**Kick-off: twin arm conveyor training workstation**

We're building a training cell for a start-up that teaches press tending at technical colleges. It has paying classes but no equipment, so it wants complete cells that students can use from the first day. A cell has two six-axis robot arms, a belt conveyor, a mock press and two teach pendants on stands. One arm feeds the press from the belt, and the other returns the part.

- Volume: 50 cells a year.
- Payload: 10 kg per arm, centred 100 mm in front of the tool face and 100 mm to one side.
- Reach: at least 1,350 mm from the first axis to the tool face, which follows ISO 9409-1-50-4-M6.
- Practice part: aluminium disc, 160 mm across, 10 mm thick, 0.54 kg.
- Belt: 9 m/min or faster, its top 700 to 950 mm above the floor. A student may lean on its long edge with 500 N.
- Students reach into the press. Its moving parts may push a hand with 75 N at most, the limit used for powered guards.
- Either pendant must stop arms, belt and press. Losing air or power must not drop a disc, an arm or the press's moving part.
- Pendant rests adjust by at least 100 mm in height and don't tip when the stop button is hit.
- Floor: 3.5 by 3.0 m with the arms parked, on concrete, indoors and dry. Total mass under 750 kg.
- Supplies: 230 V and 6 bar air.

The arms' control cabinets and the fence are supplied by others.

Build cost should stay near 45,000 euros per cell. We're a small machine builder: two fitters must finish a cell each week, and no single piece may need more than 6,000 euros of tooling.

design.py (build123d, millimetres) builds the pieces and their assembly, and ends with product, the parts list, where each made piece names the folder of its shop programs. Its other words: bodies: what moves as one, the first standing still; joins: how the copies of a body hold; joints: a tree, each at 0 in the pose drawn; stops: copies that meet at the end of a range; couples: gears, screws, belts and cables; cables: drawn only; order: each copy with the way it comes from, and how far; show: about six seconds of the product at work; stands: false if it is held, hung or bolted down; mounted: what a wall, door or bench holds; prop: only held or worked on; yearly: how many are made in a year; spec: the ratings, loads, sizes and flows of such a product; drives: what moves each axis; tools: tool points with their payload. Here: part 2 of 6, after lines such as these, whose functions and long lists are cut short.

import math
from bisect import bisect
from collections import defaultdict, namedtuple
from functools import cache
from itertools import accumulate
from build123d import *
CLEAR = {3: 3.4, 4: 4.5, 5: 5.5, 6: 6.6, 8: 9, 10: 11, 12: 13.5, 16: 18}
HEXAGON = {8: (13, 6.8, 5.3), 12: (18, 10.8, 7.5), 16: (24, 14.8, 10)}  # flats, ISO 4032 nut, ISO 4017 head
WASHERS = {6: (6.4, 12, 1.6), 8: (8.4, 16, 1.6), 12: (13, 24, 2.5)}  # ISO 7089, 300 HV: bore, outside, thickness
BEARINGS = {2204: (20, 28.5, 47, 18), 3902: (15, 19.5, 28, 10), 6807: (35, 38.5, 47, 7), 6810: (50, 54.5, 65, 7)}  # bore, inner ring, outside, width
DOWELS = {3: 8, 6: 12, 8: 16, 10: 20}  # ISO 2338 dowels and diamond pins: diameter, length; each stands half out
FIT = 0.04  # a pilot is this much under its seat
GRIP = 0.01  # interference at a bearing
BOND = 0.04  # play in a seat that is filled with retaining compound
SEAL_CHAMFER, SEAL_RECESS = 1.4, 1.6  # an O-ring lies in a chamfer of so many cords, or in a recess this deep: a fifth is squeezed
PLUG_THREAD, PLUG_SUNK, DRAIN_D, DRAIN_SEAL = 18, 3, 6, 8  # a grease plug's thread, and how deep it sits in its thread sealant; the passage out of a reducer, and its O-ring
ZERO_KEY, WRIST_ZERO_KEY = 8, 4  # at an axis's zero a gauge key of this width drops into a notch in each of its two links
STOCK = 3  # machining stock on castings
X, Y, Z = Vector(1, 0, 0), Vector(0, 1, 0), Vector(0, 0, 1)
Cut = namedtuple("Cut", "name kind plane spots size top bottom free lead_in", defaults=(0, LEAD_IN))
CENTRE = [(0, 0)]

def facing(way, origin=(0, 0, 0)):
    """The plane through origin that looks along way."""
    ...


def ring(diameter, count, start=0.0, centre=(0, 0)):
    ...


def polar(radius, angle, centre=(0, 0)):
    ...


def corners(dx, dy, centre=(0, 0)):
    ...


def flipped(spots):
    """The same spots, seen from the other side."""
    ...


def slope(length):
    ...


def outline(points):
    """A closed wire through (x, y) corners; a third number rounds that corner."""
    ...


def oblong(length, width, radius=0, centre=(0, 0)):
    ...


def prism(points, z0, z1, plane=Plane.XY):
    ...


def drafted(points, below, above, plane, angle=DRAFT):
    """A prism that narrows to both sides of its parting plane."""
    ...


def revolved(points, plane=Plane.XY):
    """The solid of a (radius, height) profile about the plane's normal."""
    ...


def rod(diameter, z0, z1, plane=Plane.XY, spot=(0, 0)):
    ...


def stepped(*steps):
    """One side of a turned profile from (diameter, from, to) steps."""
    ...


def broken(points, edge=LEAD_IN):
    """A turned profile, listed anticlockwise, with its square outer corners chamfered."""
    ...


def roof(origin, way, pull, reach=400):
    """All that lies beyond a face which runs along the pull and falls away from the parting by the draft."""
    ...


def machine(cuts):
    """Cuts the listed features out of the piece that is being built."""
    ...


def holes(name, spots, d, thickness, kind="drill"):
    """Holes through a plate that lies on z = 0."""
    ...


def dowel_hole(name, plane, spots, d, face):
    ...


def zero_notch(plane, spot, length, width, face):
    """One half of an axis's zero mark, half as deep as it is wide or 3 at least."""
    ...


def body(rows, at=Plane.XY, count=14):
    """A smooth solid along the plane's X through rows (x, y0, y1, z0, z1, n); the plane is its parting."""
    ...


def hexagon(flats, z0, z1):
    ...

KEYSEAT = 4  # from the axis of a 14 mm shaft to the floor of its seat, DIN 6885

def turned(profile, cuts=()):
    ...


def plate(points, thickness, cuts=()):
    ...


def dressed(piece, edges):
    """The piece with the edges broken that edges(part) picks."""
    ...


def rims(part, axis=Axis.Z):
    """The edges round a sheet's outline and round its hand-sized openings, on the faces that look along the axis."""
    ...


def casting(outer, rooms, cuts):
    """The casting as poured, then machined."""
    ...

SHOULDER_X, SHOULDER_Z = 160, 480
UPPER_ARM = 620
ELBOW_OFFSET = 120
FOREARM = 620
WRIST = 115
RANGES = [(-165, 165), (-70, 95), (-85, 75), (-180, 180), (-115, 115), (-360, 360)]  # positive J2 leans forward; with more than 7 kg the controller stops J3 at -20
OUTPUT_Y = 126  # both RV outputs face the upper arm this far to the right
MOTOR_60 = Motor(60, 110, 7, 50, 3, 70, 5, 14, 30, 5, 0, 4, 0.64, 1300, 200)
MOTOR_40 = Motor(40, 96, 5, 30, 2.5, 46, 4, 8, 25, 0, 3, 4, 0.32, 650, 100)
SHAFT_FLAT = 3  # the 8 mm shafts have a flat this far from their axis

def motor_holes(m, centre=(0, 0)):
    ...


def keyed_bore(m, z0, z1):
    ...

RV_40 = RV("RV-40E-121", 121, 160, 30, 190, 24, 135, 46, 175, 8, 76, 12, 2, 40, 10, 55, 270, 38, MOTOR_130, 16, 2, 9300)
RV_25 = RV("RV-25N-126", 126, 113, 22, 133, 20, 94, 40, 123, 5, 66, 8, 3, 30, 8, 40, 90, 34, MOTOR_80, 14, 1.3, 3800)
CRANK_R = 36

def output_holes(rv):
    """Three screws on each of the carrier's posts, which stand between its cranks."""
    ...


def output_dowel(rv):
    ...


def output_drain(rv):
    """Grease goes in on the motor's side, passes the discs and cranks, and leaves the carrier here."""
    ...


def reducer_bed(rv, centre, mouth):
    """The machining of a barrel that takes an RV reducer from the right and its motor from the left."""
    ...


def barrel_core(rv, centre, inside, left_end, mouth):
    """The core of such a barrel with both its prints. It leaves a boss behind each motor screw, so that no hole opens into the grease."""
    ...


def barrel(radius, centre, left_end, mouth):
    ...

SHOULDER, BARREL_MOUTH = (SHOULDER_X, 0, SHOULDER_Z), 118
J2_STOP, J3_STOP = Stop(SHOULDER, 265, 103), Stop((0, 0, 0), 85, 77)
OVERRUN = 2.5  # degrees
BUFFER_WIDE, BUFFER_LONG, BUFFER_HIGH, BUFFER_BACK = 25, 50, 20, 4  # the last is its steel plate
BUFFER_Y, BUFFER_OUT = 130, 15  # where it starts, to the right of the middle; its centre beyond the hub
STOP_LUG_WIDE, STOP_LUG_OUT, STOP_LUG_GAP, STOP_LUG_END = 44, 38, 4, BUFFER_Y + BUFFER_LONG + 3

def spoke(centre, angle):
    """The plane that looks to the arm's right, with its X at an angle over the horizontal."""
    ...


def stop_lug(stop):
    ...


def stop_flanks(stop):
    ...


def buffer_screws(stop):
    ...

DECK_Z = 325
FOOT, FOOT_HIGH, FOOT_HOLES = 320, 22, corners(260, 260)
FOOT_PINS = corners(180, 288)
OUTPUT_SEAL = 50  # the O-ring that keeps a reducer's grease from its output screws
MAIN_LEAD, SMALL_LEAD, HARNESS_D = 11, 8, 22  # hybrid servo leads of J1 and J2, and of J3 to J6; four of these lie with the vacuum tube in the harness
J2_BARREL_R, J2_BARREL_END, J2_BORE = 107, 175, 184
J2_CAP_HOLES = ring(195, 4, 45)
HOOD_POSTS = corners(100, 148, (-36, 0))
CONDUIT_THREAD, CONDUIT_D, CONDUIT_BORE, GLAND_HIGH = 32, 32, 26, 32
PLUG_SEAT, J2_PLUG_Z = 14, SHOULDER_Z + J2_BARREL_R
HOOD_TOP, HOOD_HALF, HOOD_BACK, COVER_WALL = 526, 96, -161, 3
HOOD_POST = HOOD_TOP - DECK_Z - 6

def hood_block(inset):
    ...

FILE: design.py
def make_hood():
    """The black hood over the J1 motor."""
    with BuildPart() as hood:
        add(hood_block(0))
        add(hood_block(COVER_WALL), mode=Mode.SUBTRACT)
        add([rod(12, DECK_Z + HOOD_POST, HOOD_TOP - 1, spot=s) for s in HOOD_POSTS])
        add([rod(2 * J2_BARREL_R + 2, -150, 150, facing(Y, SHOULDER)), prism(oblong(100, 300, 0, (102, 0)), 300, SHOULDER_Z)], mode=Mode.SUBTRACT)
        add([rod(CLEAR[5], DECK_Z + HOOD_POST, HOOD_TOP, spot=s) for s in HOOD_POSTS], mode=Mode.SUBTRACT)
    return hood.part


CAP_SEAT = 6


def motor_cap(radius, shoulder, face, high, spots):
    with BuildPart() as cap:
        add(revolved([(0, high - COVER_WALL), (face - 3, high - COVER_WALL), (radius - 15, shoulder), (radius - 15, 0), (radius, 0), (radius, shoulder, 10), (face, high), (0, high)]))
        machine([Cut("screws", "drill", Plane.XY, spots, CLEAR[4], CAP_SEAT, 0)])
        for spot in spots:
            way = Plane((*spot, 0), x_dir=(*spot, 0), z_dir=Z)
            add(prism(oblong(24, 9, 4.4, (7.5, 0)), CAP_SEAT, high, way), mode=Mode.SUBTRACT)
    return cap.part


def make_j2_cap():
    return motor_cap(103, 18, 66, 60, J2_CAP_HOLES)


def make_conduit_gland():
    """A straight conduit fitting, M32 x 1.5, whose insert grips the harness."""
    with BuildPart() as gland:
        add([rod(CONDUIT_THREAD, -10, 0), hexagon(41, 0, 8), rod(CONDUIT_D + 7, 8, GLAND_HIGH)])
        add([rod(CONDUIT_BORE, -10, 12), rod(CONDUIT_D + 0.4, 12, GLAND_HIGH)], mode=Mode.SUBTRACT)
    return gland.part


SWIVEL_Z, SWIVEL_OUT, SWIVEL_TURN = 32, 48, -123  # the elbow turns on J2's axis, and its conduit keeps it pointing at the turret's gland
SWIVEL_NUT, SWIVEL_NECK, SWIVEL_COLLAR, SWIVEL_COLLAR_Z, SWIVEL_PLAY = 6, 34, 37, (1.5, 3.5), 0.2  # its collar runs captive in the threaded part


def swivel_journal(play):
    low, high = SWIVEL_COLLAR_Z
    return [rod(SWIVEL_COLLAR + play, low - play / 2, high + play / 2), rod(SWIVEL_NECK + play, high, SWIVEL_NUT)]


def make_conduit_swivel():
    """The threaded part of a swivelling elbow conduit fitting, M32 x 1.5."""
    with BuildPart() as swivel:
        add([rod(CONDUIT_THREAD, -10, 0), hexagon(41, 0, SWIVEL_NUT)])
        add([rod(CONDUIT_BORE, -10, SWIVEL_NUT), *swivel_journal(SWIVEL_PLAY)], mode=Mode.SUBTRACT)
    return swivel.part


def make_swivel_elbow():
    """That fitting's turning part, with its mouth toward +X. The harness lies loose in it, and takes J2's twist all the way up the arm."""
    radius, neck, mouth = SWIVEL_Z - SWIVEL_NUT, Plane.XY.offset(SWIVEL_NUT), facing(X, (0, 0, SWIVEL_Z))
    bend = lambda d: Solid.revolve(Face(Wire.make_circle(d / 2, neck)), 90, Axis((radius, 0, SWIVEL_NUT), Y))
    with BuildPart() as elbow:
        add([*swivel_journal(0), bend(SWIVEL_NECK), rod(CONDUIT_D + 7, radius, SWIVEL_OUT, mouth)])
        add([rod(CONDUIT_BORE, 0, SWIVEL_NUT), bend(CONDUIT_BORE), rod(CONDUIT_BORE, radius, SWIVEL_Z, mouth), rod(CONDUIT_D + 0.4, SWIVEL_Z, SWIVEL_OUT, mouth)], mode=Mode.SUBTRACT)
    return elbow.part


# ---------------------------------------------------------------- upper arm: origin on J2, Z along the arm
ARM_MID, ARM_INNER, ARM_OUTER, ARM_FLOOR = 178, OUTPUT_Y - 3, 225, 144  # to the right of the middle
ARM_ROWS = [(0, -93, 93, -41, 42, 6), (60, -89, 89, -41, 42, 6), (140, -79, 79, -41, 42, 6), (340, -69, 69, -41, 42, 6), (540, -60, 60, -41, 42, 6), (UPPER_ARM, -59, 59, -41, 42, 6)]
ARM_WALL, ARM_PANEL = 7, 4
HUBS = [(RV_40, 0, J2_STOP.hub), (RV_25, UPPER_ARM, J3_STOP.hub)]  # reducer, place, radius
HUB_MOUTH, HUB_COVER_D, HUB_COVER_T, HUB_COVER_HOLES = 104, 132, 4, ring(119, 4, 45)
OUTLET_Y = (OUTPUT_Y + ARM_FLOOR) / 2
# Each hub has two ears, gusseted into the arm, which meet its buffers and clamp it on the mill
EAR_FACE = STOP_LUG_WIDE / 2 + BUFFER_HIGH
EAR, EAR_HOLE = [(-40, 0, 0), (25, 0, 4), (14, 26, 8), (-45, 62, 0)], (7, 13)  # beyond the hub's radius, and behind the face
SWINGS = [(J2_STOP, 0, RANGES[1]), (J3_STOP, UPPER_ARM, [-end for end in RANGES[2][::-1]])]  # how far each lug goes round its hub
EARS = [(spoke((0, -ARM_MID, z), stop.angle + end + side * OVERRUN), side, stop.hub) for stop, z, swing in SWINGS for side, end in zip((-1, 1), swing)]
EAR_HOLES = [tuple(plane.from_local_coords((hub + EAR_HOLE[0], side * (EAR_FACE + EAR_HOLE[1]))))[::2] for plane, side, hub in EARS]
OUTLETS = [(facing(Z * way, (0, -OUTLET_Y, z)), radius) for (_, z, radius), way in zip(HUBS, (-1, 1))]
UPPER_ARM_JIG_CUTS = [Cut("clamp holes", "drill", facing(-Y), EAR_HOLES, 8, ARM_MID + 4, BUFFER_Y),
                      *(Cut("grease outlet", "tap port", plane, CENTRE, 10, radius, CRANK_R - 3) for plane, radius in OUTLETS)]
UPPER_ARM_CUTS = [cut for rv, z, radius in HUBS for inner, outer in [(facing(Y, (0, 0, z)), facing(-Y, (0, 0, z)))] for cut in (
    Cut("cover face", "face", outer, CENTRE, HUB_COVER_D + 14, ARM_OUTER + STOCK + 1, ARM_OUTER, HUB_MOUTH),
    Cut("screw floor", "face", outer, CENTRE, HUB_MOUTH - 2, ARM_FLOOR + STOCK, ARM_FLOOR),
    Cut("cover screws", "tap through", outer, HUB_COVER_HOLES, 4, ARM_OUTER, ARM_OUTER - 15),
    Cut("hub face", "face", inner, CENTRE, 2 * radius + 4, STOCK + 1 - ARM_INNER, -ARM_INNER),
    Cut("reducer pilot", "seat", inner, CENTRE, rv.output, -ARM_INNER, -OUTPUT_Y),
    Cut("reducer O-ring", "pocket", inner, CENTRE, OUTPUT_SEAL + 4, -OUTPUT_Y, -OUTPUT_Y - SEAL_RECESS),
    Cut("drain O-ring", "pocket", inner, flipped([output_drain(rv)]), DRAIN_SEAL + 4, -OUTPUT_Y, -OUTPUT_Y - SEAL_RECESS),
    zero_notch(inner, (radius - 3, 0), 22, ZERO_KEY, -ARM_INNER),
    Cut("drain", "drill", inner, flipped([output_drain(rv)]), DRAIN_D, -OUTPUT_Y, -OUTLET_Y),
    dowel_hole("output dowel", inner, flipped([output_dowel(rv)]), rv.dowel, -OUTPUT_Y),
    Cut("output screws", "drill", inner, flipped(output_holes(rv)), CLEAR[rv.out_screw], -OUTPUT_Y, -ARM_FLOOR - STOCK))]


@cache
def upper_arm_outer():
    parting = Plane((0, -ARM_MID, 0), x_dir=Z, z_dir=Y)
    with BuildPart() as arm:
        add(body(ARM_ROWS, parting))
        add(drafted([(125, -42, 30), (515, -30, 24), (515, 30, 24), (125, 42, 30)], 10, 0, parting.offset(48), 35), mode=Mode.SUBTRACT)  # sunk panel
        for _, z, radius in HUBS:
            inner, outer = ARM_MID - ARM_INNER + STOCK, ARM_MID - ARM_OUTER
            add(revolved([(0, outer - STOCK), (HUB_COVER_D / 2, outer - STOCK), (HUB_COVER_D / 2 + 1, outer + 2), (radius - slope(45), outer + 2, 7), (radius, 0), (radius - slope(inner), inner), (0, inner)],
                         facing(Y, (0, -ARM_MID, z))))
        add([drafted([(hub + u, side * (EAR_FACE + v), r) for u, v, r in EAR[::side]], ARM_MID - BUFFER_Y, 4, plane) for plane, side, hub in EARS])
    return arm.part


@cache
def upper_arm_rooms():
    rows = [(x, y0 + ARM_WALL, y1 - ARM_WALL, z0 + ARM_WALL, z1 - ARM_WALL - ARM_PANEL - 2, 5) for x, y0, y1, z0, z1, _ in ARM_ROWS]
    with BuildPart() as core:
        add(body(rows, Plane((0, -ARM_MID, 0), x_dir=Z, z_dir=Y)))
        for _, z, radius in HUBS:
            add(revolved([(0, ARM_FLOOR + 2), (radius - 9, ARM_FLOOR + 2, 5), (radius - 9, ARM_OUTER - 11, 5), (HUB_MOUTH / 2, ARM_OUTER - 11), (HUB_MOUTH / 2, ARM_OUTER + STOCK),
                          (HUB_MOUTH / 2 - 1, ARM_OUTER + 35), (0, ARM_OUTER + 35)], facing(-Y, (0, 0, z))))
    return [core.part]


def make_upper_arm():
    return casting(upper_arm_outer(), upper_arm_rooms(), UPPER_ARM_CUTS + UPPER_ARM_JIG_CUTS)


HUB_COVER_CUTS = [holes("screws", HUB_COVER_HOLES, CLEAR[4], HUB_COVER_T), holes("conduit fitting", CENTRE, CONDUIT_THREAD + 0.5, HUB_COVER_T)]


def make_hub_cover():
    with BuildPart() as cover:
        with BuildSketch():
            Circle(HUB_COVER_D / 2)
        extrude(amount=HUB_COVER_T)
        machine(HUB_COVER_CUTS)
    return cover.part


# ---------------------------------------------------------------- elbow: origin on J3, X along the forearm
J3_BARREL_R, J3_BARREL_END, J3_BORE = 77.5, 114, 128
J3_CAP_HOLES = ring(139, 4, 45)
ELBOW_FRONT = 78
ELBOW_ROWS = [(-138, 84, 128, -50, 50, 3), (-128, 78, 172, -62, 62, 3.3), (-100, 68, 216, -71, 71, 3.7), (-55, 52, 237, -75, 75, 4), (15, 36, 239, -75, 75, 4), (ELBOW_FRONT + 7, 49, 236, -75, 75, 4)]  # x, under, top, sides, fullness
ELBOW_ROOM_ROWS = [(-125, 86, 150, -50, 50, 3.3), (-97, 74, 208, -65, 65, 3.7), (-55, 58, 231, -69, 69, 4), (15, 42, 233, -69, 69, 4), (ELBOW_FRONT - 14, 53, 231, -69, 69, 4)]
ELBOW_PARTING = Plane((0, 0, 0), x_dir=X, z_dir=-Y)
LID = facing(Vector(-1, 0, 1).normalized(), (-58, 0, 162))  # the sloping face under the black cover
LID_HOLES = [(u, v) for u, w in ((-45, 51), (50, 54)) for v in (-w, w)]
LID_SEAT = 6
CARRIER_HOLES = [(y, z) for y in (-58, 58) for z in (78, 200)]
CARRIER_DOWELS = [(-59, 178), (59, 178)]
ELBOW_GLAND = (0, 80, 160)
J3_PLUGS, J3_PLUG_R = [(0, 64)], J3_BARREL_R - 6
ELBOW_RIB, ELBOW_RIB_Y = [(-78, 104, 9), (62, 100, 12), (62, 138, 12), (-78, 126, 9)], (71, 78)  # the low rib along its left side
ELBOW_CUTS = [
    Cut("cap rim", "face", facing(Y), CENTRE, 2 * J3_BARREL_R, J3_BARREL_END + STOCK + 1, J3_BARREL_END, J3_BORE),
    *reducer_bed(RV_25, (0, 0, 0), BARREL_MOUTH),
    stop_flanks(J3_STOP),
    Cut("cap screws", "tap", facing(Y), J3_CAP_HOLES, 4, J3_BARREL_END, J3_BARREL_END - 11),
    Cut("gland seat", "pocket", facing(-Y), [ELBOW_GLAND[::2]], 52, ELBOW_GLAND[1] + STOCK + 1, ELBOW_GLAND[1]),
    Cut("gland", "tap through", facing(-Y), [ELBOW_GLAND[::2]], CONDUIT_THREAD, ELBOW_GLAND[1], 64),
    Cut("carrier face", "face", facing(X), [(0, 143)], (196, 230, 26), ELBOW_FRONT + 5, ELBOW_FRONT),
    Cut("carrier screws", "tap through", facing(X), CARRIER_HOLES, 6, ELBOW_FRONT, ELBOW_FRONT - 15),
    dowel_hole("carrier dowels", facing(X), CARRIER_DOWELS, 6, ELBOW_FRONT),
    Cut("J3 grease inlet seat", "pocket", facing(-Z), J3_PLUGS, PLUG_SEAT, J3_BARREL_R + 2, J3_PLUG_R),
    Cut("J3 grease inlet", "tap through", facing(-Z), J3_PLUGS, 10, J3_PLUG_R, 50),
    Cut("cover face", "face", LID, CENTRE, (280, 196, 26), 5, 0),
    Cut("cover screws", "tap through", LID, LID_HOLES, 4, 0, -10),
]
ELBOW_JIG_CUTS = buffer_screws(J3_STOP)


def beyond_lid(height):
    return prism(oblong(600, 400), height, 300, LID)


@cache
def elbow_outer():
    with BuildPart() as elbow:
        add(body(ELBOW_ROWS, ELBOW_PARTING, 18))
        add([roof(LID.origin + LID.z_dir * 4, LID.z_dir, Y), roof((ELBOW_FRONT + 4, 0, 0), X, Y)], mode=Mode.SUBTRACT)
        add(barrel(J3_BARREL_R, (0, 0, 0), J3_BARREL_END, BARREL_MOUTH))
        add(revolved([(0, 60), (27, 60), (24, ELBOW_GLAND[1] + STOCK), (0, ELBOW_GLAND[1] + STOCK)], facing(-Y, (ELBOW_GLAND[0], 0, ELBOW_GLAND[2]))))
        add(stop_lug(J3_STOP))
        add(drafted(ELBOW_RIB, ELBOW_RIB_Y[1] - ELBOW_RIB_Y[0], 0, facing(-Y, (0, ELBOW_RIB_Y[0], 0)), 35))
    return elbow.part


def elbow_prints():
    return [prism(oblong(96, 146, 16, (0, 152)), 50, ELBOW_FRONT + 35, facing(X)), prism(oblong(152, 86, 14, (15, 0)), -14, 30, LID)]


@cache
def elbow_rooms():
    with BuildPart() as core:
        add(body(ELBOW_ROOM_ROWS, ELBOW_PARTING, 12))
        add([beyond_lid(-9), rod(2 * J3_BARREL_R - 6, -150, 150, facing(Y))], mode=Mode.SUBTRACT)
        add(elbow_prints())
        add(prism(oblong(50, 44, 10, (0, 36)), 55, 85))  # window for the J3 lead
    return [core.part, barrel_core(RV_25, (0, 0, 0), J3_BORE, J3_BARREL_END, BARREL_MOUTH)]


def make_elbow_housing():
    return casting(elbow_outer(), elbow_rooms(), ELBOW_CUTS + ELBOW_JIG_CUTS)


def make_j3_cap():
    return motor_cap(74.5, 15, 62, 27, J3_CAP_HOLES)


# the black top of the elbow; its rim lies on z = 0
ELBOW_COVER_PARTING = Plane(LID.location.inverse() * ELBOW_PARTING.location)
ELBOW_COVER_CUTS = [Cut("rim", "face", facing(-Z), CENTRE, (270, 190, 26), 2 * STOCK + 1, 0), Cut("screws", "drill", facing(-Z), LID_HOLES, CLEAR[4], 0, -LID_SEAT - 2),
                    Cut("screw wells", "well", Plane.XY, LID_HOLES, 9, 60, LID_SEAT)]


@cache
def elbow_cover_block(wall, below):
    with BuildPart() as block:
        add(body([(x + wall * (x < -90), z0 + wall, z1 - wall, y0 + wall, y1 - wall, n) for x, z0, z1, y0, y1, n in ELBOW_ROWS], ELBOW_COVER_PARTING, 18))
        add(roof((0, 0, -below), -Z, Y), mode=Mode.SUBTRACT)
        for lean in (0, 13):  # the back, in two drafted facets
            add(LID.location.inverse() * roof((ELBOW_ROWS[0][0] + wall + 0.5, 0, 122), -X.rotate(Axis.Y, lean), Y), mode=Mode.SUBTRACT)
    return block.part


def elbow_cover_outer():
    return elbow_cover_block(0, STOCK + 2)


def elbow_cover_prints():
    return [elbow_cover_block(4, 24)]


def elbow_cover_rooms():
    with BuildPart() as core:
        add(elbow_cover_prints())
        add([prism(oblong(15, 38, 7, (u, v + math.copysign(12, v))), -STOCK, 100) for u, v in LID_HOLES], mode=Mode.SUBTRACT)
    return [core.part]


def make_elbow_cover():
    return casting(elbow_cover_outer(), elbow_cover_rooms(), ELBOW_COVER_CUTS)


# ---------------------------------------------------------------- J4: hollow strain wave unit, size 25, on a carrier; origin on its fixed face
J4_X, J4_LENGTH, J4_FIXED, J4_OUTPUT, J4_PILOT, J4_SHAFT, J4_BORE = 88, 43, 85, 110, 60, 38, 29
J4_FIXED_HOLES, J4_OUTPUT_HOLES = ring(77, 8, 22.5), ring(101, 8, 22.5)
J4_DOWEL, J4_FLANGE_Z, J4_ROOM_X = (50.5, 0), 23, J4_X + 16.5  # the output's screws go in from the elbow's side, and their heads turn in that room
J4_RATIO = 50
NOSE_X, NOSE_R = 128, 65
J4_BELT_SPAN, J4_MOTOR_X, MOTOR_PLATE_T = 68, 43, 5
J4_POSTS = corners(78, 28, (0, ELBOW_OFFSET + J4_BELT_SPAN))
J4_POST = ELBOW_FRONT - J4_MOTOR_X - MOTOR_PLATE_T
CARRIER_ROWS = [(ELBOW_FRONT - STOCK, 48, 236, -75, 75, 4), (90, 50, 231, -73.5, 73.5, 3.9), (102, 54, 216, -70, 70, 3.3), (110, 58, 197, -63, 63, 2.5)]
J4_AXIS = facing(X, (0, 0, ELBOW_OFFSET))
LEDGE_HOLES = [(y, 222) for y in (-22, 22)]
CARRIER_CUTS = [
    Cut("back face", "face", facing(-X), [(0, -143)], (196, 230, 26), STOCK + 1 - ELBOW_FRONT, -ELBOW_FRONT),
    Cut("motor posts", "tap", facing(-X), flipped(J4_POSTS), 4, -ELBOW_FRONT, -ELBOW_FRONT - 10),
    Cut("reducer screws", "drill", facing(-X, (0, 0, ELBOW_OFFSET)), flipped(J4_FIXED_HOLES), CLEAR[4], -ELBOW_FRONT, -J4_X - STOCK - 1),
    Cut("housing screws", "drill", facing(-X), flipped(CARRIER_HOLES), CLEAR[6], -ELBOW_FRONT, -J4_X - 1),
    dowel_hole("dowels", facing(-X), flipped(CARRIER_DOWELS), 6, -ELBOW_FRONT),
    Cut("nose", "face", J4_AXIS, CENTRE, 2 * NOSE_R + 6, NOSE_X + STOCK + 1, NOSE_X, 104),
    Cut("output room", "seat", J4_AXIS, CENTRE, J4_OUTPUT + 3, NOSE_X, J4_ROOM_X, 80),
    Cut("reducer bed", "pocket", J4_AXIS, CENTRE, J4_FIXED + 3, J4_ROOM_X, J4_X, 52),
    Cut("reducer pilot", "seat", J4_AXIS, CENTRE, J4_PILOT, J4_X, ELBOW_FRONT - 1, 52),
    Cut("screw wells", "pocket", facing(X), CARRIER_HOLES, 11, 111, J4_X),
    zero_notch(J4_AXIS, (0, NOSE_R - 4), WRIST_ZERO_KEY, 16, NOSE_X),
    Cut("valve mounting", "tap", facing(X), LEDGE_HOLES, 6, 106, 94),
]


@cache
def carrier_outer():
    with BuildPart() as carrier:
        add(body(CARRIER_ROWS, ELBOW_PARTING, 8))
        add(revolved([(0, 100), (NOSE_R + 1, 100), (NOSE_R, NOSE_X + STOCK), (0, NOSE_X + STOCK)], J4_AXIS))
        add(drafted(oblong(68, 30, 5, (0, 217)), 0, 26, facing(X, (80, 0, 0))))  # ledge for the user's valves
        add(revolved([(0, 70), (26, 70), (27, J4_X + STOCK), (40, J4_X + STOCK, 2), (41, J4_ROOM_X + STOCK), (52, J4_ROOM_X + STOCK, 2), (53, 135), (0, 135)], J4_AXIS), mode=Mode.SUBTRACT)
    return carrier.part


def make_j4_carrier():
    return casting(carrier_outer(), [], CARRIER_CUTS)


def make_j4_circular_spline():
    with BuildPart() as spline:
        add(turned(broken(stepped((J4_PILOT - FIT, -6, 0), (J4_FIXED, 0, 28), (90, 28, 36), (66, 36, 6), (J4_SHAFT + 0.06, 6, -6)))))
        add([rod(4, 0, 12, spot=s) for s in J4_FIXED_HOLES], mode=Mode.SUBTRACT)
    return spline.part


def make_j4_output():
    """The flexspline with the crossed roller bearing's outer ring."""
    with BuildPart() as output:
        add(turned(broken(stepped((J4_FIXED + 0.08, 27.95, J4_FLANGE_Z), (J4_OUTPUT, J4_FLANGE_Z, J4_LENGTH), (J4_PILOT - FIT, J4_LENGTH, J4_LENGTH + 4), (J4_SHAFT + 0.06, J4_LENGTH + 4, 38), (63, 38, 8), (65, 8, 36.05), (90.08, 36.05, 27.95)))))
        add([rod(CLEAR[5], J4_FLANGE_Z, J4_LENGTH, spot=s) for s in J4_OUTPUT_HOLES], mode=Mode.SUBTRACT)
        add(rod(6, J4_LENGTH - DOWELS[6] / 2, J4_LENGTH, spot=J4_DOWEL), mode=Mode.SUBTRACT)
    return output.part


def make_j4_wave_generator():
    with BuildPart() as wave:
        add(turned(broken(stepped((J4_SHAFT - 0.02, -29, 6.1), (62.8, 6.1, 20), (J4_SHAFT - 0.02, 20, J4_LENGTH + 2), (J4_BORE, J4_LENGTH + 2, -29)))))
        add(prism(oblong(20, 4, 0, (0, J4_SHAFT / 2 + 1)), -29, -11), mode=Mode.SUBTRACT)  # flat for the pulley's set screw
    return wave.part


GUIDE_TUBE_PROFILE = broken(stepped((26, -84, 0), (J4_PILOT - 0.4, 0, 3), (21, 3, -84)))


def make_guide_tube():
    """Keeps the harness off the fast hollow shaft of J4."""
    return turned(GUIDE_TUBE_PROFILE)


# ---------------------------------------------------------------- HTD 5M belt drives of J4 and J5
BELT_PITCH, BELT_WIDE, BELT_BACK = 5, 9, 1.7
PULLEY_WIDE, PULLEY_RIM, GROOVE_D, GROOVE_DEEP = 13, 3.5, 3.2, 2.2
SMALL_TEETH, LARGE_TEETH = 20, 40
PULLEY_AT = MOTOR_60.shaft_length - PULLEY_WIDE
BELT_AT = PULLEY_AT + (PULLEY_RIM + PULLEY_WIDE - BELT_WIDE) / 2
DRIVEN_PULLEY = Pos(0, 0, MOTOR_60.shaft_length + PULLEY_RIM) * Rot(0, 180, 0)  # its rim guides the other edge of the belt
SET_SCREW_Z = 8


def pulley_radius(teeth):
    return round(teeth * BELT_PITCH / math.pi / 2 - 0.57, 2)


def pulley_profile(teeth, bore):
    d = 2 * pulley_radius(teeth)
    return broken(stepped((round(d + 4), 0, PULLEY_RIM), (d, PULLEY_RIM, PULLEY_WIDE), (bore, PULLEY_WIDE, 0)), 0.3)


def pulley_set_screw(teeth):
    return Cut("set screw", "tap through", facing(Y, (0, 0, SET_SCREW_Z)), CENTRE, 4, pulley_radius(teeth) + 0.5, 3)


def pulley(teeth, bore):
    with BuildPart() as part:
        add(turned(pulley_profile(teeth, bore)))
        with BuildSketch(Plane.XY.offset(PULLEY_RIM)):
            with PolarLocations(pulley_radius(teeth) - GROOVE_DEEP + GROOVE_D, teeth):
                SlotOverall(2 * GROOVE_D, GROOVE_D)
        extrude(amount=PULLEY_WIDE, mode=Mode.SUBTRACT)
        machine([pulley_set_screw(teeth)])
    return part.part


def make_small_pulley():
    with BuildPart() as part:
        add(pulley(SMALL_TEETH, MOTOR_60.shaft))
        add(keyed_bore(MOTOR_60, 0, PULLEY_WIDE)[1], mode=Mode.SUBTRACT)
    return part.part


def make_large_pulley():
    return pulley(LARGE_TEETH, J4_SHAFT)


def endless(r0, r1, span, thick, wide):
    """A belt round a wheel at the origin and one at span on +X."""
    lean = math.asin((r0 - r1) / span)
    with BuildPart() as belt:
        for grow, mode in ((thick, Mode.ADD), (0, Mode.SUBTRACT)):
            a, b = [Vector(x + (r + grow) * math.sin(lean), (r + grow) * math.cos(lean)) for x, r in ((0, r0), (span, r1))]
            with BuildSketch():
                with BuildLine():
                    Line(a, b)
                    ThreePointArc(b, (span + r1 + grow, 0), (b.X, -b.Y))
                    Line((b.X, -b.Y), (a.X, -a.Y))
                    ThreePointArc((a.X, -a.Y), (-r0 - grow, 0), a)
                make_face()
            extrude(amount=wide, dir=Z, mode=mode)
    return belt.part


def make_j4_belt():
    return endless(pulley_radius(LARGE_TEETH), pulley_radius(SMALL_TEETH), J4_BELT_SPAN, BELT_BACK, BELT_WIDE)


def motor_plate_cuts(spots, slot):
    return [holes("motor pilot", CENTRE, MOTOR_60.pilot + 0.2, MOTOR_PLATE_T), holes("motor screws", motor_holes(MOTOR_60), 5, MOTOR_PLATE_T, "tap through"),
            holes("tensioning slots", spots, slot, MOTOR_PLATE_T, "pocket")]


J4_PLATE_CUTS = motor_plate_cuts(corners(78, 28), (4.5, 8, 2.25))


def make_j4_motor_plate():
    return plate(oblong(92, 64, 12), MOTOR_PLATE_T, J4_PLATE_CUTS)


# ---------------------------------------------------------------- forearm: origin on the J4 axis over J3
FLANGE_X, FLANGE_T, FLANGE_D = J4_X + J4_LENGTH, 10, 120
TUBE_ROWS = [(138, -44, 44, -44, 44, 2), (175, -43, 43, -43, 43, 2), (230, -41, 41, -41, 41, 2), (335, -41, 41, -41, 41, 2), (368, -49, 49, -42, 42, 2.3), (398, -72, 72, -44, 44, 3), (440, -79, 79, -48, 48, 4)]
FORK_BACK, FORK_R, FORK_HALF, FORK_GAP, FORK_ROOT, BAY_Y, BAY_R = 390, 51, 82, 46, 535, 67, 41
FORK_MID, FORK_LONG = (FORK_BACK + FOREARM + FORK_R) / 2, FOREARM + FORK_R - FORK_BACK
J5_BELT_SPAN = 160
J5_MOTOR_X = FOREARM - J5_BELT_SPAN
J5_PLATE_HOLES = corners(86, 24)
FORK_COVER_HOLES = [(x, z) for x in (445, 535, FOREARM) for z in (-45.5, 45.5)]
FORK_COVER_T, FORK_COVER_SEAT = 22, 6
COVER_POSTS, COVER_POST = [(x, 0) for x in (532, 572)], 30  # two sunk screws in the middle of each cover
COUPLER_AT, COUPLER_SIZE, COUPLER_HOLES = (542, 30), (44, 16), [(u, -12) for u in (-10, 10)]  # the plug of J6's leads, under the right cover
CLIP_AT, CLIP_REACH, CLIP_WIDE, CLIP_R, CLIP_TAB = (J5_MOTOR_X, -36.5), 11, 9, 5.5, 1.2  # the clip of J5's lead, on the rim of the cable window
# strain wave unit, size 17, of J5 and J6: origin on its output face, input along +Z
WAVE_OUTPUT, WAVE_PILOT, WAVE_FLANGE, WAVE_SPIGOT, WAVE_FLANGE_Z, WAVE_WEB = 45, 63, 79, 48, (24, 32), (15, 17)
WAVE_CASE_HOLES, WAVE_OUTPUT_HOLES, WAVE_DOWEL = ring(71, 6), ring(27, 6), (0, 18)
WAVE_CASE_SEAL, WAVE_BORE_SEAL, WAVE_CORD, WAVE_RECESS = 54, 12, 1.5, 1.2  # O-rings shut its grease in at the case's open end and round the output's bore
J5_RATIO, J6_RATIO = 80, 50
J5_Y = 37
J5_SEAT_Y = J5_Y + WAVE_FLANGE_Z[0]
TRUNNION_PILOT, TRUNNION_HOLES = 48, ring(59, 4, 45)
AIR_PORT_X = 505
FORK_LEFT, FORK_RIGHT = facing(Y, (FOREARM, 0, 0)), facing(-Y, (FOREARM, 0, 0))

FOREARM_CUTS = [
    *(cut for side in (facing(Y), facing(-Y)) for cut in (
        Cut("cover face", "face", side, [(FORK_MID, 0)], (FORK_LONG + 50, 2 * FORK_R + 30, 26), FORK_HALF + 5, FORK_HALF),
        Cut("bay", "pocket", side, [(FORK_MID, 0)], (FORK_LONG - 20, 2 * BAY_R, BAY_R), FORK_HALF, BAY_Y),
        Cut("cover screws", "tap", side, FORK_COVER_HOLES, 3, FORK_HALF, FORK_HALF - 8),
        Cut("cover posts", "tap", side, COVER_POSTS, 3, BAY_Y, BAY_Y - 8))),
    Cut("J5 flange bed", "pocket", FORK_LEFT, CENTRE, WAVE_FLANGE + 1, BAY_Y, J5_SEAT_Y, 40),
    Cut("J5 pilot", "seat", FORK_LEFT, CENTRE, WAVE_PILOT, J5_SEAT_Y, FORK_GAP - 1, 40),
    Cut("J5 screws", "tap through", FORK_LEFT, WAVE_CASE_HOLES, 4, J5_SEAT_Y, FORK_GAP),
    Cut("motor plate screws", "tap through", facing(Y, (J5_MOTOR_X, 0, 0)), J5_PLATE_HOLES, 4, BAY_Y, BAY_Y - 13),
    Cut("trunnion pilot", "seat", FORK_RIGHT, CENTRE, TRUNNION_PILOT, BAY_Y, FORK_GAP - 1, 40),
    Cut("trunnion screws", "tap", FORK_RIGHT, TRUNNION_HOLES, 4, BAY_Y, BAY_Y - 12),
    Cut("coupler screws", "tap", facing(-Y, (COUPLER_AT[0], 0, COUPLER_AT[1])), COUPLER_HOLES, 3, BAY_Y, BAY_Y - 8),
    Cut("lead clip screw", "tap through", facing(-Y), [CLIP_AT], 3, BAY_Y, BAY_Y - 8),
    Cut("flange face", "face", facing(-X), CENTRE, FLANGE_D + 6, 5 - FLANGE_X, -FLANGE_X, 50),
    Cut("J4 pilot", "seat", facing(-X), CENTRE, J4_PILOT, -FLANGE_X, -FLANGE_X - 7.1, 50),
    Cut("J4 screws", "tap through", facing(-X), flipped(J4_OUTPUT_HOLES), 5, -FLANGE_X, -FLANGE_X - FLANGE_T - 4),
    dowel_hole("J4 dowel", facing(-X), [J4_DOWEL], 6, -FLANGE_X),
    zero_notch(facing(-X), (0, -FLANGE_D / 2), WRIST_ZERO_KEY, 10, -FLANGE_X),
    Cut("flange back", "groove", facing(-X), CENTRE, 91, -FLANGE_X - FLANGE_T, -FLANGE_X - FLANGE_T - 6),
    Cut("air port", "tap through", facing(-Z), [(AIR_PORT_X, 0)], 10, FORK_R, FORK_R - 9),
    zero_notch(facing(-Z), (FOREARM, -FORK_GAP - 4), WRIST_ZERO_KEY, 14, FORK_R),
]


@cache
def forearm_outer():
    with BuildPart() as forearm:
        add(rod(FLANGE_D, FLANGE_X - 8, FLANGE_X + FLANGE_T + 8, facing(X)))
        add([roof((FLANGE_X - 4, 0, 0), -X, Z), roof((FLANGE_X + FLANGE_T + 4, 0, 0), X, Z)], mode=Mode.SUBTRACT)
        add(body(TUBE_ROWS, count=20))
        add(prism(oblong(FORK_LONG, 2 * FORK_R, FORK_R, (FORK_MID, 0)), -90, 90, facing(Y)))
        add([roof((0, side * (FORK_HALF + 4), 0), Y * side, Z, 800) for side in (1, -1)], mode=Mode.SUBTRACT)
        gap = lambda grow, z: Plane.XY.offset(z) * outline(oblong(300 + 2 * grow, 2 * (FORK_GAP + grow), 10 + grow, (FORK_ROOT + 150, 0)))
        add([Solid.make_loft([gap(0, 0), gap(slope(60), z)], True) for z in (60, -60)], mode=Mode.SUBTRACT)
    return forearm.part


def forearm_prints():
    bay = oblong(FORK_LONG - 26, 2 * BAY_R - 6, BAY_R - 3, (FORK_MID, 0))
    return [rod(52, FLANGE_X - 40, 160, facing(X)), *(prism(bay, BAY_Y + 2.5, FORK_HALF + 30, facing(way)) for way in (Y, -Y))]


@cache
def forearm_rooms():
    rows = [(150, -35, 35, -35, 35, 2), (230, -35, 35, -35, 35, 2), (335, -35, 35, -35, 35, 2), (372, -42, 42, -36, 36, 2.3), (410, -53, 53, -38, 38, 3), (440, -53, 53, -40, 40, 4)]
    with BuildPart() as core:
        add(body(rows, count=16))
        add(prism([(408, -43, 30), (FORK_ROOT - 8, -43, 6), (FORK_ROOT - 8, 43, 6), (408, 43, 30)], -60, BAY_Y - 12, facing(Y)))
        add(forearm_prints())
        add(prism(oblong(72, 64, 8, (J5_MOTOR_X, 0)), -BAY_Y - 5, BAY_Y + 5, facing(Y)))  # motor window and cable window
        add([rod(40, FORK_GAP - 0.5, BAY_Y + 5, side) for side in (FORK_LEFT, FORK_RIGHT)])
    return [core.part]


def forearm_rims(part):
    """The milled edges that lie open: round the covers' faces, round the flange and round the fork's gap."""
    covers = [edge for face in part.faces().filter_by(Axis.Y) if abs(face.center().Y) > FORK_HALF - 0.1 for edge in face.outer_wire().edges()]
    flange = part.edges().filter_by(GeomType.CIRCLE).filter_by(lambda edge: abs(edge.radius - FLANGE_D / 2) < 0.01)
    cheeks = [face for face in part.faces() if (box := face.bounding_box()).min.X > FORK_ROOT - 3 and max(-box.min.Y, box.max.Y) < FORK_GAP + 2 and face.area > 100]
    gap = [edge for face in cheeks for edge in face.outer_wire().edges()]
    on_skin = lambda at: max(abs(at.Z), math.hypot(at.X - FOREARM, at.Z)) > FORK_R - 0.1
    return [*covers, *flange, *(edge for edge in gap if gap.count(edge) == 1 and on_skin(edge @ 0.5))]


def make_forearm():
    return dressed(casting(forearm_outer(), forearm_rooms(), FOREARM_CUTS), forearm_rims)


def make_fork_cover():
    spots, posts = ([(x - FORK_MID, z) for x, z in group] for group in (FORK_COVER_HOLES, COVER_POSTS))
    boss = BAY_Y + COVER_POST - FORK_HALF
    with BuildPart() as cover:
        with BuildSketch():
            SlotOverall(FORK_LONG - 1, 2 * FORK_R - 1)
        extrude(amount=FORK_COVER_T)
        chamfer(cover.faces().sort_by(Axis.Z)[-1].edges(), 8)
        with BuildSketch():
            SlotOverall(FORK_LONG - 24, 2 * BAY_R - 4)
        extrude(amount=FORK_COVER_T - 2.5, mode=Mode.SUBTRACT)
        add([rod(12, boss, FORK_COVER_T - 1, spot=s) for s in posts])
        machine([Cut("post screws", "drill", Plane.XY, posts, CLEAR[3], FORK_COVER_T, boss), Cut("post screw wells", "well", Plane.XY, posts, 6.6, FORK_COVER_T, boss + 4),
                 Cut("screws", "drill", Plane.XY, spots, CLEAR[3], FORK_COVER_SEAT, 0),
                 Cut("screw notches", "pocket", Plane.XY, [(x, z + math.copysign(4.7, z)) for x, z in spots], (6.6, 16, 3.2), FORK_COVER_T, FORK_COVER_SEAT)])
    return cover.part


def make_lead_coupler():
    """A keyed, latching plug and socket on a foot; it also grips the leads at both ends."""
    length, side = COUPLER_SIZE
    with BuildPart() as coupler:
        add([prism(oblong(length, side, 1), 0, side), prism(oblong(30, side, 3, (0, -side / 2)), 0, 2)])
        add([rod(CLEAR[3], 0, 2, spot=s) for s in COUPLER_HOLES], mode=Mode.SUBTRACT)
    return coupler.part


def make_lead_clip():
    """A P-clip whose rubber lining grips the J5 lead, so that the motor's plug carries none of J4's twist. Origin under its screw."""
    loop = facing(X, (0, CLIP_REACH, CLIP_TAB - CLIP_R))
    with BuildPart() as clip:
        add(prism(oblong(CLIP_WIDE, CLIP_REACH + 3, 0, (0, (CLIP_REACH - 5) / 2)), 0, CLIP_TAB))
        add(rod(2 * CLIP_R, -CLIP_WIDE / 2, CLIP_WIDE / 2, loop))
        add([rod(SMALL_LEAD, -CLIP_WIDE / 2, CLIP_WIDE / 2, loop), rod(CLEAR[3], 0, CLIP_TAB)], mode=Mode.SUBTRACT)
    return clip.part


J5_PLATE_CUTS = motor_plate_cuts(J5_PLATE_HOLES, (8, 4.5, 2.25))


def make_j5_motor_plate():
    return plate(oblong(104, 66, 18), MOTOR_PLATE_T, J5_PLATE_CUTS)


def make_j5_belt():
    return endless(pulley_radius(SMALL_TEETH), pulley_radius(SMALL_TEETH), J5_BELT_SPAN, BELT_BACK, BELT_WIDE)


def make_wave_case():
    """The circular spline with the crossed roller bearing's outer ring."""
    low, high = WAVE_FLANGE_Z
    with BuildPart() as case:
        add(turned(broken(stepped((WAVE_PILOT - FIT, 2, low), (WAVE_FLANGE, low, high), (WAVE_SPIGOT - FIT, high, high + 3), (43.4, high + 3, 14), (51.08, 14, 6), (WAVE_OUTPUT + 0.04, 6, 2)))))
        add([rod(CLEAR[4], low, high, spot=s) for s in WAVE_CASE_HOLES], mode=Mode.SUBTRACT)
    return case.part


def make_wave_output():
    """The output flange with the flexspline cup."""
    with BuildPart() as output:
        add(turned(broken(stepped((WAVE_OUTPUT - FIT, 0, 6.05), (51, 6.05, 13.95), (43.2, 13.95, 33), (41.6, 33, 11.5), (10, 11.5, 0)))))
        add([rod(3, 0, DOWELS[3] / 2 + 1, spot=WAVE_DOWEL), *(rod(5, 0, 10, spot=s) for s in WAVE_OUTPUT_HOLES)], mode=Mode.SUBTRACT)
    return output.part


def make_wave_generator():
    with BuildPart() as wave:
        add(turned(broken(stepped((16, WAVE_WEB[0], 25), (41.5, 25, 33), (CLEAR[3], 33, WAVE_WEB[0])))))
        add(rod(MOTOR_40.shaft, WAVE_WEB[1], 33) - prism(oblong(4, 10, 0, (SHAFT_FLAT + 2.02, 0)), 0, 40), mode=Mode.SUBTRACT)
    return wave.part


# the J5 input: in the coordinates of the strain wave unit
# A lip seal, then a double-row angular contact bearing close under the pulley. Its outer ring lies between the cap's shoulder and a screwed retainer,
# its inner ring between the shaft's shoulder and a spacer under the pulley, so that it takes the wave generator's thrust both ways.
INPUT_SEAL, INPUT_SEAL_Z, INPUT_BEARING_Z = (18, 24, 3), 35, (38.5, 48.5)
INPUT_CAP_TOP, INPUT_KEY, INPUT_KEY_Z, INPUT_SPACER = 38, 10, 57, (15.1, 19, 2)
RETAINER_D, RETAINER_BORE, RETAINER_T, RETAINER_HOLES = 54, 25, 1.5, ring(46, 4)
INPUT_CAP_PROFILE = broken(stepped((WAVE_FLANGE, 32, INPUT_CAP_TOP), (RETAINER_D + 1, INPUT_CAP_TOP, INPUT_BEARING_Z[1]), (BEARINGS[3902][2] - GRIP, *INPUT_BEARING_Z[::-1]), (INPUT_SEAL[1] - 0.1, INPUT_BEARING_Z[0], INPUT_SEAL_Z),
                                   (WAVE_SPIGOT, INPUT_SEAL_Z, 32 + WAVE_RECESS), (WAVE_CASE_SEAL + 2 * WAVE_CORD, 32 + WAVE_RECESS, 32)), 0.3)
INPUT_CAP_CUTS = [Cut("screws", "drill", Plane.XY, WAVE_CASE_HOLES, CLEAR[4], INPUT_CAP_TOP, 32), Cut("retainer screws", "tap", Plane.XY, RETAINER_HOLES, 3, INPUT_BEARING_Z[1], INPUT_BEARING_Z[1] - 8)]
RETAINER_CUTS = [holes("spacer way", CENTRE, RETAINER_BORE, RETAINER_T), holes("screws", RETAINER_HOLES, CLEAR[3], RETAINER_T)]
INPUT_SHAFT_PROFILE = broken([(0, WAVE_WEB[1]), *stepped((MOTOR_40.shaft - 0.02, WAVE_WEB[1], 33.5), (INPUT_SEAL[0], 33.5, INPUT_BEARING_Z[0]), (BEARINGS[3902][0] + GRIP, INPUT_BEARING_Z[0], 50),
                                                         (MOTOR_60.shaft - 0.02, 50, 63)), (0, 63)], 0.3)
INPUT_SHAFT_CUTS = [Cut("end screw", "tap", facing(-Z), CENTRE, 3, -WAVE_WEB[1], -WAVE_WEB[1] - 8),
                    Cut("drive flat", "face", facing(X), [(0, 22.2)], (24, 22, 3.5), 4.5, SHAFT_FLAT),
                    Cut("set screw flat", "face", facing(X), [(0, 60)], (24, 18, 3.5), 7.5, 6),
                    Cut("keyseat, DIN 6885", "pocket", facing(Y), [(0, -INPUT_KEY_Z)], (5, INPUT_KEY, 2.5), 7.5, KEYSEAT)]


def make_input_cap():
    return turned(INPUT_CAP_PROFILE, INPUT_CAP_CUTS)


def make_bearing_retainer():
    with BuildPart() as retainer:
        with BuildSketch():
            Circle(RETAINER_D / 2)
        extrude(amount=RETAINER_T)
        machine(RETAINER_CUTS)
    return retainer.part


def make_input_shaft():
    return turned(INPUT_SHAFT_PROFILE, INPUT_SHAFT_CUTS)


# ---------------------------------------------------------------- wrist: origin on J5, X along J6
WRIST_R, WRIST_HALF, WRIST_NOSE, WRIST_NOSE_D, ADAPTOR_SPIGOT = 50, 44, 60, 80, 62
WRIST_FLOOR_Y, WRIST_BEARING_Y = 28, WRIST_HALF - BEARINGS[6807][3]
J6_MOTOR_X, J6_X = WRIST_NOSE - 2, 100
TRUNNION_FLANGE, TRUNNION_BORE, TRUNNION_STEP_Y = 6, 29, 52
TRUNNION_PROFILE = broken(stepped((35 - 0.02, WRIST_BEARING_Y, WRIST_HALF + 0.5), (38, WRIST_HALF + 0.5, FORK_GAP + 2), (TRUNNION_PILOT - 0.4, FORK_GAP + 2, BAY_Y), (68, BAY_Y, BAY_Y + TRUNNION_FLANGE),
                                  (36, BAY_Y + TRUNNION_FLANGE, TRUNNION_STEP_Y), (TRUNNION_BORE, TRUNNION_STEP_Y, WRIST_BEARING_Y)))
TRUNNION_CUTS = [Cut("screws", "drill", Plane.XY, TRUNNION_HOLES, CLEAR[4], BAY_Y + TRUNNION_FLANGE, BAY_Y)]
# J6 has two thin torsion leads, one for power and brake and one for the encoder. A tube that turns with the wrist takes them through the trunnion and grips them
J6_LEAD, J6_LEAD_PITCH = 4, 4.6
LEAD_TUBE_SEAT, LEAD_TUBE_D, LEAD_TUBE_BORE, LEAD_TUBE_Y, LEAD_GRIP = 41, TRUNNION_BORE - 2, 23, (30, 50), 10
LEAD_TUBE_PROFILE = broken(stepped((LEAD_TUBE_SEAT - BOND, LEAD_TUBE_Y[0], WRIST_BEARING_Y - 1), (LEAD_TUBE_D, WRIST_BEARING_Y - 1, LEAD_TUBE_Y[1]), (LEAD_TUBE_BORE, *LEAD_TUBE_Y[::-1])))
LAP_R, LAP_Y, LAP_ANGLE = 34, (84, 90), 25  # their lap round the right bay: the radius of its bends, where it starts and ends, and its slant toward the J5 axis
WRIST_CUTS = [
    Cut("left face", "face", facing(Y), CENTRE, 2 * WRIST_R + 4, WRIST_HALF + STOCK + 1, WRIST_HALF),
    Cut("reducer room", "pocket", facing(Y), CENTRE, WAVE_PILOT + 2, WRIST_HALF, J5_Y + 1.5),
    Cut("J5 pilot", "seat", facing(Y), CENTRE, WAVE_OUTPUT, J5_Y + 1.5, J5_Y),
    Cut("J5 O-ring", "pocket", facing(Y), CENTRE, WAVE_BORE_SEAL + 2 * WAVE_CORD, J5_Y, J5_Y - WAVE_RECESS),
    zero_notch(facing(Y), (0, WRIST_R - 1), WRIST_ZERO_KEY, 12, WRIST_HALF),
    dowel_hole("J5 dowel", facing(Y), [WAVE_DOWEL], 3, J5_Y),
    Cut("J5 screws", "drill", facing(Y), WAVE_OUTPUT_HOLES, CLEAR[5], J5_Y, 17),
    Cut("right face", "face", facing(-Y), CENTRE, 2 * WRIST_R + 4, WRIST_HALF + STOCK + 1, WRIST_HALF),
    Cut("bearing seat", "seat", facing(-Y), CENTRE, BEARINGS[6807][2] + BOND, WRIST_HALF, WRIST_BEARING_Y),
    Cut("tube seat under the bearing", "seat", facing(-Y), CENTRE, LEAD_TUBE_SEAT, WRIST_BEARING_Y, LEAD_TUBE_Y[0]),
    Cut("screw way", "pocket", facing(-Y), CENTRE, 38, LEAD_TUBE_Y[0], -WRIST_FLOOR_Y),
    Cut("nose face", "face", facing(X), CENTRE, WRIST_NOSE_D + 6, WRIST_NOSE + 5, WRIST_NOSE, 44),
    Cut("adaptor pilot", "seat", facing(X), CENTRE, ADAPTOR_SPIGOT, WRIST_NOSE, J6_MOTOR_X - 0.5, 44),
    Cut("motor room", "pocket", facing(X), CENTRE, 55, J6_MOTOR_X - 0.5, -23, 44),
    Cut("J6 screws", "tap", facing(X), WAVE_CASE_HOLES, 4, WRIST_NOSE, WRIST_NOSE - 14),
]


@cache
def wrist_outer():
    half = WRIST_HALF + STOCK
    with BuildPart() as wrist:
        add(rod(WRIST_NOSE_D, 0, WRIST_NOSE + 8, facing(X)))
        add(roof((WRIST_NOSE + 4, 0, 0), X, Y), mode=Mode.SUBTRACT)
        add(revolved([(0, -half), (WRIST_R - slope(half), -half), (WRIST_R, 0), (WRIST_R - slope(half), half), (0, half)], facing(Y)))
    return wrist.part


def wrist_rooms():
    return [revolved([(0, -41), (17, -41, 3), (23, -20), (23, WRIST_NOSE + 60), (0, WRIST_NOSE + 60)], facing(X))]


def make_wrist_body():
    return casting(wrist_outer(), wrist_rooms(), WRIST_CUTS)


def make_trunnion():
    """Carries the wrist's right side and lets J6's leads in, plugs and all. It floats in its bearing, and lines itself up before its screws are tightened."""
    return turned(TRUNNION_PROFILE, TRUNNION_CUTS)


def make_lead_tube():
    return turned(LEAD_TUBE_PROFILE)


def make_wrist_grommet():
    """Slit to go round both leads; the tube's bore squeezes it shut on them. Origin under its rim."""
    with BuildPart() as grommet:
        add(revolved([(0, -LEAD_GRIP), *stepped((LEAD_TUBE_BORE + 0.4, -LEAD_GRIP, 0), (LEAD_TUBE_D - 1, 0, 2)), (0, 2)]))
        add([rod(J6_LEAD, -LEAD_GRIP, 2, spot=s) for s in ring(J6_LEAD_PITCH, 2)], mode=Mode.SUBTRACT)
    return grommet.part


ADAPTOR_T = J6_X - WAVE_FLANGE_Z[1] - J6_MOTOR_X
ADAPTOR_CORD = 1  # of the O-ring round the motor's pilot
ADAPTOR_PROFILE = [*broken(stepped((ADAPTOR_SPIGOT - FIT, 0, 2), (WRIST_NOSE_D, 2, ADAPTOR_T), (WAVE_CASE_SEAL + 2 * WAVE_CORD, ADAPTOR_T, ADAPTOR_T - WAVE_RECESS),
                                   (WAVE_SPIGOT, ADAPTOR_T - WAVE_RECESS, ADAPTOR_T - 3.2), (MOTOR_40.pilot, ADAPTOR_T - 3.2, 0)))[:-2],
                   (MOTOR_40.pilot / 2, SEAL_CHAMFER * ADAPTOR_CORD), (MOTOR_40.pilot / 2 + SEAL_CHAMFER * ADAPTOR_CORD, 0)]
ADAPTOR_CUTS = [Cut("screws", "drill", facing(-Z), WAVE_CASE_HOLES, CLEAR[4], -2, -ADAPTOR_T), Cut("motor screws", "tap through", facing(-Z), motor_holes(MOTOR_40), 4, 0, -ADAPTOR_T)]


def make_j6_adaptor():
    return turned(ADAPTOR_PROFILE, ADAPTOR_CUTS)


NOSE_RING_HIGH = 22
NOSE_RING_PROFILE = broken(stepped((WRIST_NOSE_D, 0, NOSE_RING_HIGH), (WAVE_PILOT + 1, NOSE_RING_HIGH, 0)))
NOSE_RING_CUTS = [holes("screws", WAVE_CASE_HOLES, CLEAR[4], NOSE_RING_HIGH), zero_notch(Plane.XY, (0, -36), WRIST_ZERO_KEY, 16, NOSE_RING_HIGH)]


def make_nose_ring():
    return turned(NOSE_RING_PROFILE, NOSE_RING_CUTS)


# tool flange to ISO 9409-1-50-4-M6: origin on its face
TOOL_HOLES, TOOL_DOWEL, FLANGE_RECESS = ring(50, 4, 45), [(25, 0)], 6
FLANGE_BACK = J6_X - WRIST
FLANGE_SCREWS, FLANGE_WELL, FLANGE_PIN = ring(27, 6, 30), FLANGE_RECESS + 5.5, polar(WAVE_DOWEL[1], -120)  # the heads lie below the recess's floor
FLANGE_PROFILE = broken(stepped((63 - FIT, FLANGE_BACK - 1.5, 0), (0, 0, FLANGE_BACK - 1.5)))
FLANGE_CUTS = [Cut("reducer pilot", "seat", facing(-Z), CENTRE, WAVE_OUTPUT, 1.5 - FLANGE_BACK, -FLANGE_BACK),
               Cut("O-ring", "pocket", facing(-Z), CENTRE, WAVE_BORE_SEAL + 2 * WAVE_CORD, -FLANGE_BACK, -FLANGE_BACK - WAVE_RECESS),
               zero_notch(facing(-Z), (-31, 0), 10, WRIST_ZERO_KEY, 1.5 - FLANGE_BACK), dowel_hole("reducer dowel", facing(-Z), flipped([FLANGE_PIN]), 3, -FLANGE_BACK),
               Cut("tool pilot", "seat", Plane.XY, CENTRE, 31.5, 0, -FLANGE_RECESS),
               Cut("screw wells", "pocket", Plane.XY, FLANGE_SCREWS, 9, 0, -FLANGE_WELL), Cut("screws", "drill", Plane.XY, FLANGE_SCREWS, CLEAR[5], -FLANGE_WELL, FLANGE_BACK),
               Cut("tool screws", "tap", Plane.XY, TOOL_HOLES, 6, 0, -10), Cut("dowel", "ream", Plane.XY, TOOL_DOWEL, 6, 0, FLANGE_BACK - 1.5)]


def make_tool_flange():
    return turned(FLANGE_PROFILE, FLANGE_CUTS)


# ---------------------------------------------------------------- vacuum tool: Z out of the flange
TOOL_T, TOOL_REACH, CUP_DROP = 8, 210, 38
CUP_SPOTS = corners(60, 84, (TOOL_REACH, 0))
MANIFOLD_X, MANIFOLD_HOLES = 110, [(-14, 0), (14, 0)]
LOAD_CENTRE = (100, 0, 100)  # the arm is rated 10 kg here: 23 N m at J4 and J5, 9.8 at J6. The cups, further out, are rated 4 kg
TOOL_BAR_CUTS = [holes("screws", TOOL_HOLES, CLEAR[6], TOOL_T), holes("dowel", TOOL_DOWEL, 6, TOOL_T, "ream"), holes("cups", CUP_SPOTS, CLEAR[8], TOOL_T),
                 holes("manifold", [(MANIFOLD_X + x, y) for x, y in MANIFOLD_HOLES], 3, TOOL_T, "tap through")]


def make_tool_bar():
    arm = lambda x: [(x - 10, 14, 4), (x - 10, 53, 9), (x + 10, 53, 9), (x + 10, 14, 4)]
    half = [(-32, 32, 28), (28, 32, 14), (50, 14, 14), *arm(TOOL_REACH - 30), *arm(TOOL_REACH + 30), (TOOL_REACH + 55, 14, 8)]
    return plate([(x, -y, r) for x, y, r in half] + half[::-1], TOOL_T, TOOL_BAR_CUTS)


def make_suction_cup():
    """A 30 mm bellows cup on a hollow M8 stem; origin under the bar."""
    high = CUP_DROP - TOOL_T
    with BuildPart() as cup:
        add(revolved([(1.5, -26), (3, -26), (3, -20), (4, -20), (4, 0), (7, 0), (7, 14), (13, 18), (8, 22), (15, high), (13.5, high), (1.5, 22)]))
    return cup.part


def make_manifold():
    with BuildPart() as manifold:
        add(prism(oblong(48, 16, 2), 0, 15))
        add([rod(CLEAR[3], 0, 15, spot=s) for s in MANIFOLD_HOLES], mode=Mode.SUBTRACT)
    return manifold.part


PEDESTAL_TOP, PEDESTAL_T, PEDESTAL_LEGS, ARM_OFFSET = (420, 600), 20, corners(340, 520), 130
POST, POST_WALL, TIE, TIE_WALL, TIE_Z, PAD, PAD_T = 60, 4, 40, 3, 150, 110, 10
ARMS = {  # J1 on the floor, height of the pedestal, the pedestal's turn, the six joints' angles
    "left": ((-1085, 1085), 385, 0, (-9, 6, 42, 0, 51, -2)),
    "right": ((1260, 1420), 265, 180, (-89, -37, 66, 0, 63, 0)),
}
SEAT_T, ANCHOR_AT = PEDESTAL_T - 1, (30, 30)  # the arm's seat is faced to this after welding
PEDESTAL_PINS = [(y, -x - ARM_OFFSET) for x, y in FOOT_PINS[::2]]
PEDESTAL_CLAMPS = corners(340, 70, (0, 165))
PEDESTAL_CUTS = [holes("arm bolts", [(x, y - ARM_OFFSET) for x, y in FOOT_HOLES], 16, PEDESTAL_T, "tap through"), holes("vents", PEDESTAL_LEGS, 16, PEDESTAL_T),
                 holes("clamp holes", PEDESTAL_CLAMPS, 8, PEDESTAL_T), holes("window", [(0, 190)], (250, 160, 20), PEDESTAL_T, "pocket")]
SEAT_CUTS = [Cut("arm seat", "face", Plane.XY, [(0, -125)], (424, 420, 26), PEDESTAL_T, SEAT_T), dowel_hole("locating pins", Plane.XY, PEDESTAL_PINS, 8, SEAT_T)]
PAD_CUTS = [holes("floor anchor", [ANCHOR_AT], CLEAR[12], PAD_T)]


def make_floor_anchor():
    """A wedge anchor, M12 x 110, with its washer and nut; origin under the washer."""
    _, outside, thick = WASHERS[12]
    with BuildPart() as anchor:
        add([rod(12, -PAD_T, 18), rod(outside, 0, thick), hexagon(HEXAGON[12][0], thick, thick + HEXAGON[12][1])])
    return anchor.part


def box_tube(size, wall, length, cuts=()):
    with BuildPart() as tube:
        with BuildSketch():
            RectangleRounded(size, size, 1.5 * wall)
            RectangleRounded(size - 2 * wall, size - 2 * wall, 0.5 * wall, mode=Mode.SUBTRACT)
        extrude(amount=length)
        if cuts:
            machine(cuts)
    return tube.part


def post_length(side):
    return ARMS[side][1] - SEAT_T - PAD_T


def make_pedestal_top():
    def open_rims(part):
        step_foot = part.faces().filter_by_position(Axis.Z, SEAT_T + 0.1, PEDESTAL_T - 0.1).edges().group_by(Axis.Z)[0]
        return [edge for edge in rims(part) if edge not in step_foot]
    return dressed(plate(oblong(*PEDESTAL_TOP, 15), PEDESTAL_T, PEDESTAL_CUTS + SEAT_CUTS), open_rims)


def make_pedestal_foot():
    return plate(oblong(PAD, PAD, 8), PAD_T, PAD_CUTS)


def make_tall_post():
    return box_tube(POST, POST_WALL, post_length("left"))


def make_low_post():
    return box_tube(POST, POST_WALL, post_length("right"))


SHORT_TIE, LONG_TIE = (2 * v - POST for v in PEDESTAL_LEGS[0])
TIE_CUTS = [Cut("vent", "drill", facing(X), [(0, 60)], 5, TIE / 2, TIE / 2 - TIE_WALL - 1)]


def make_short_tie():
    return box_tube(TIE, TIE_WALL, SHORT_TIE, TIE_CUTS)


def make_long_tie():
    return box_tube(TIE, TIE_WALL, LONG_TIE, TIE_CUTS)


# ================================================================ CONVEYOR
CELL, SLOT, SLOT_LIP, SLOT_DEEP, CORE = 40, 8.2, 4.3, 12.3, 6.8  # 40 series profile, slot 8
RAIL_Y, RAIL_Z, RAIL_LENGTH = 225, 780, 2220
DRUM_X, DRUM_D, DRUM_LENGTH, CROWN, CROWN_LENGTH = 1160, 74.6, 408, 0.5, 50  # each end of a drum tapers by the crown, which centres the belt
DRUM_TUBE, DRUM_WALL, SHELL_BORE = 75, 4, 68  # one tube makes the whole face, with 0.2 a side for grinding
STUB_DISC, STUB_SUNK = 12, 6  # a stub's disc is sunk in the tube's end, where a 3 mm fillet weld stays inside the rim
CONVEYOR_BELT, CONVEYOR_BELT_T = 400, 2  # it runs between the rails with 5 to spare on each side; the jack screws tension and track it
BELT_Z = RAIL_Z + DRUM_D / 2 + CONVEYOR_BELT_T
LEG_X, LEG_FOOT, LEG_TOP = (-740, 840), PAD_T, 731
CROSS_Z, BRACE_Z = (150, 465), 200
CROSS_LENGTH, BRACE_LENGTH = 2 * RAIL_Y - CELL, LEG_X[1] - LEG_X[0] - CELL
DISC_D, DISC_T, DISCS = 160, 10, [(-270, -80), (135, -45), (622, -45)]
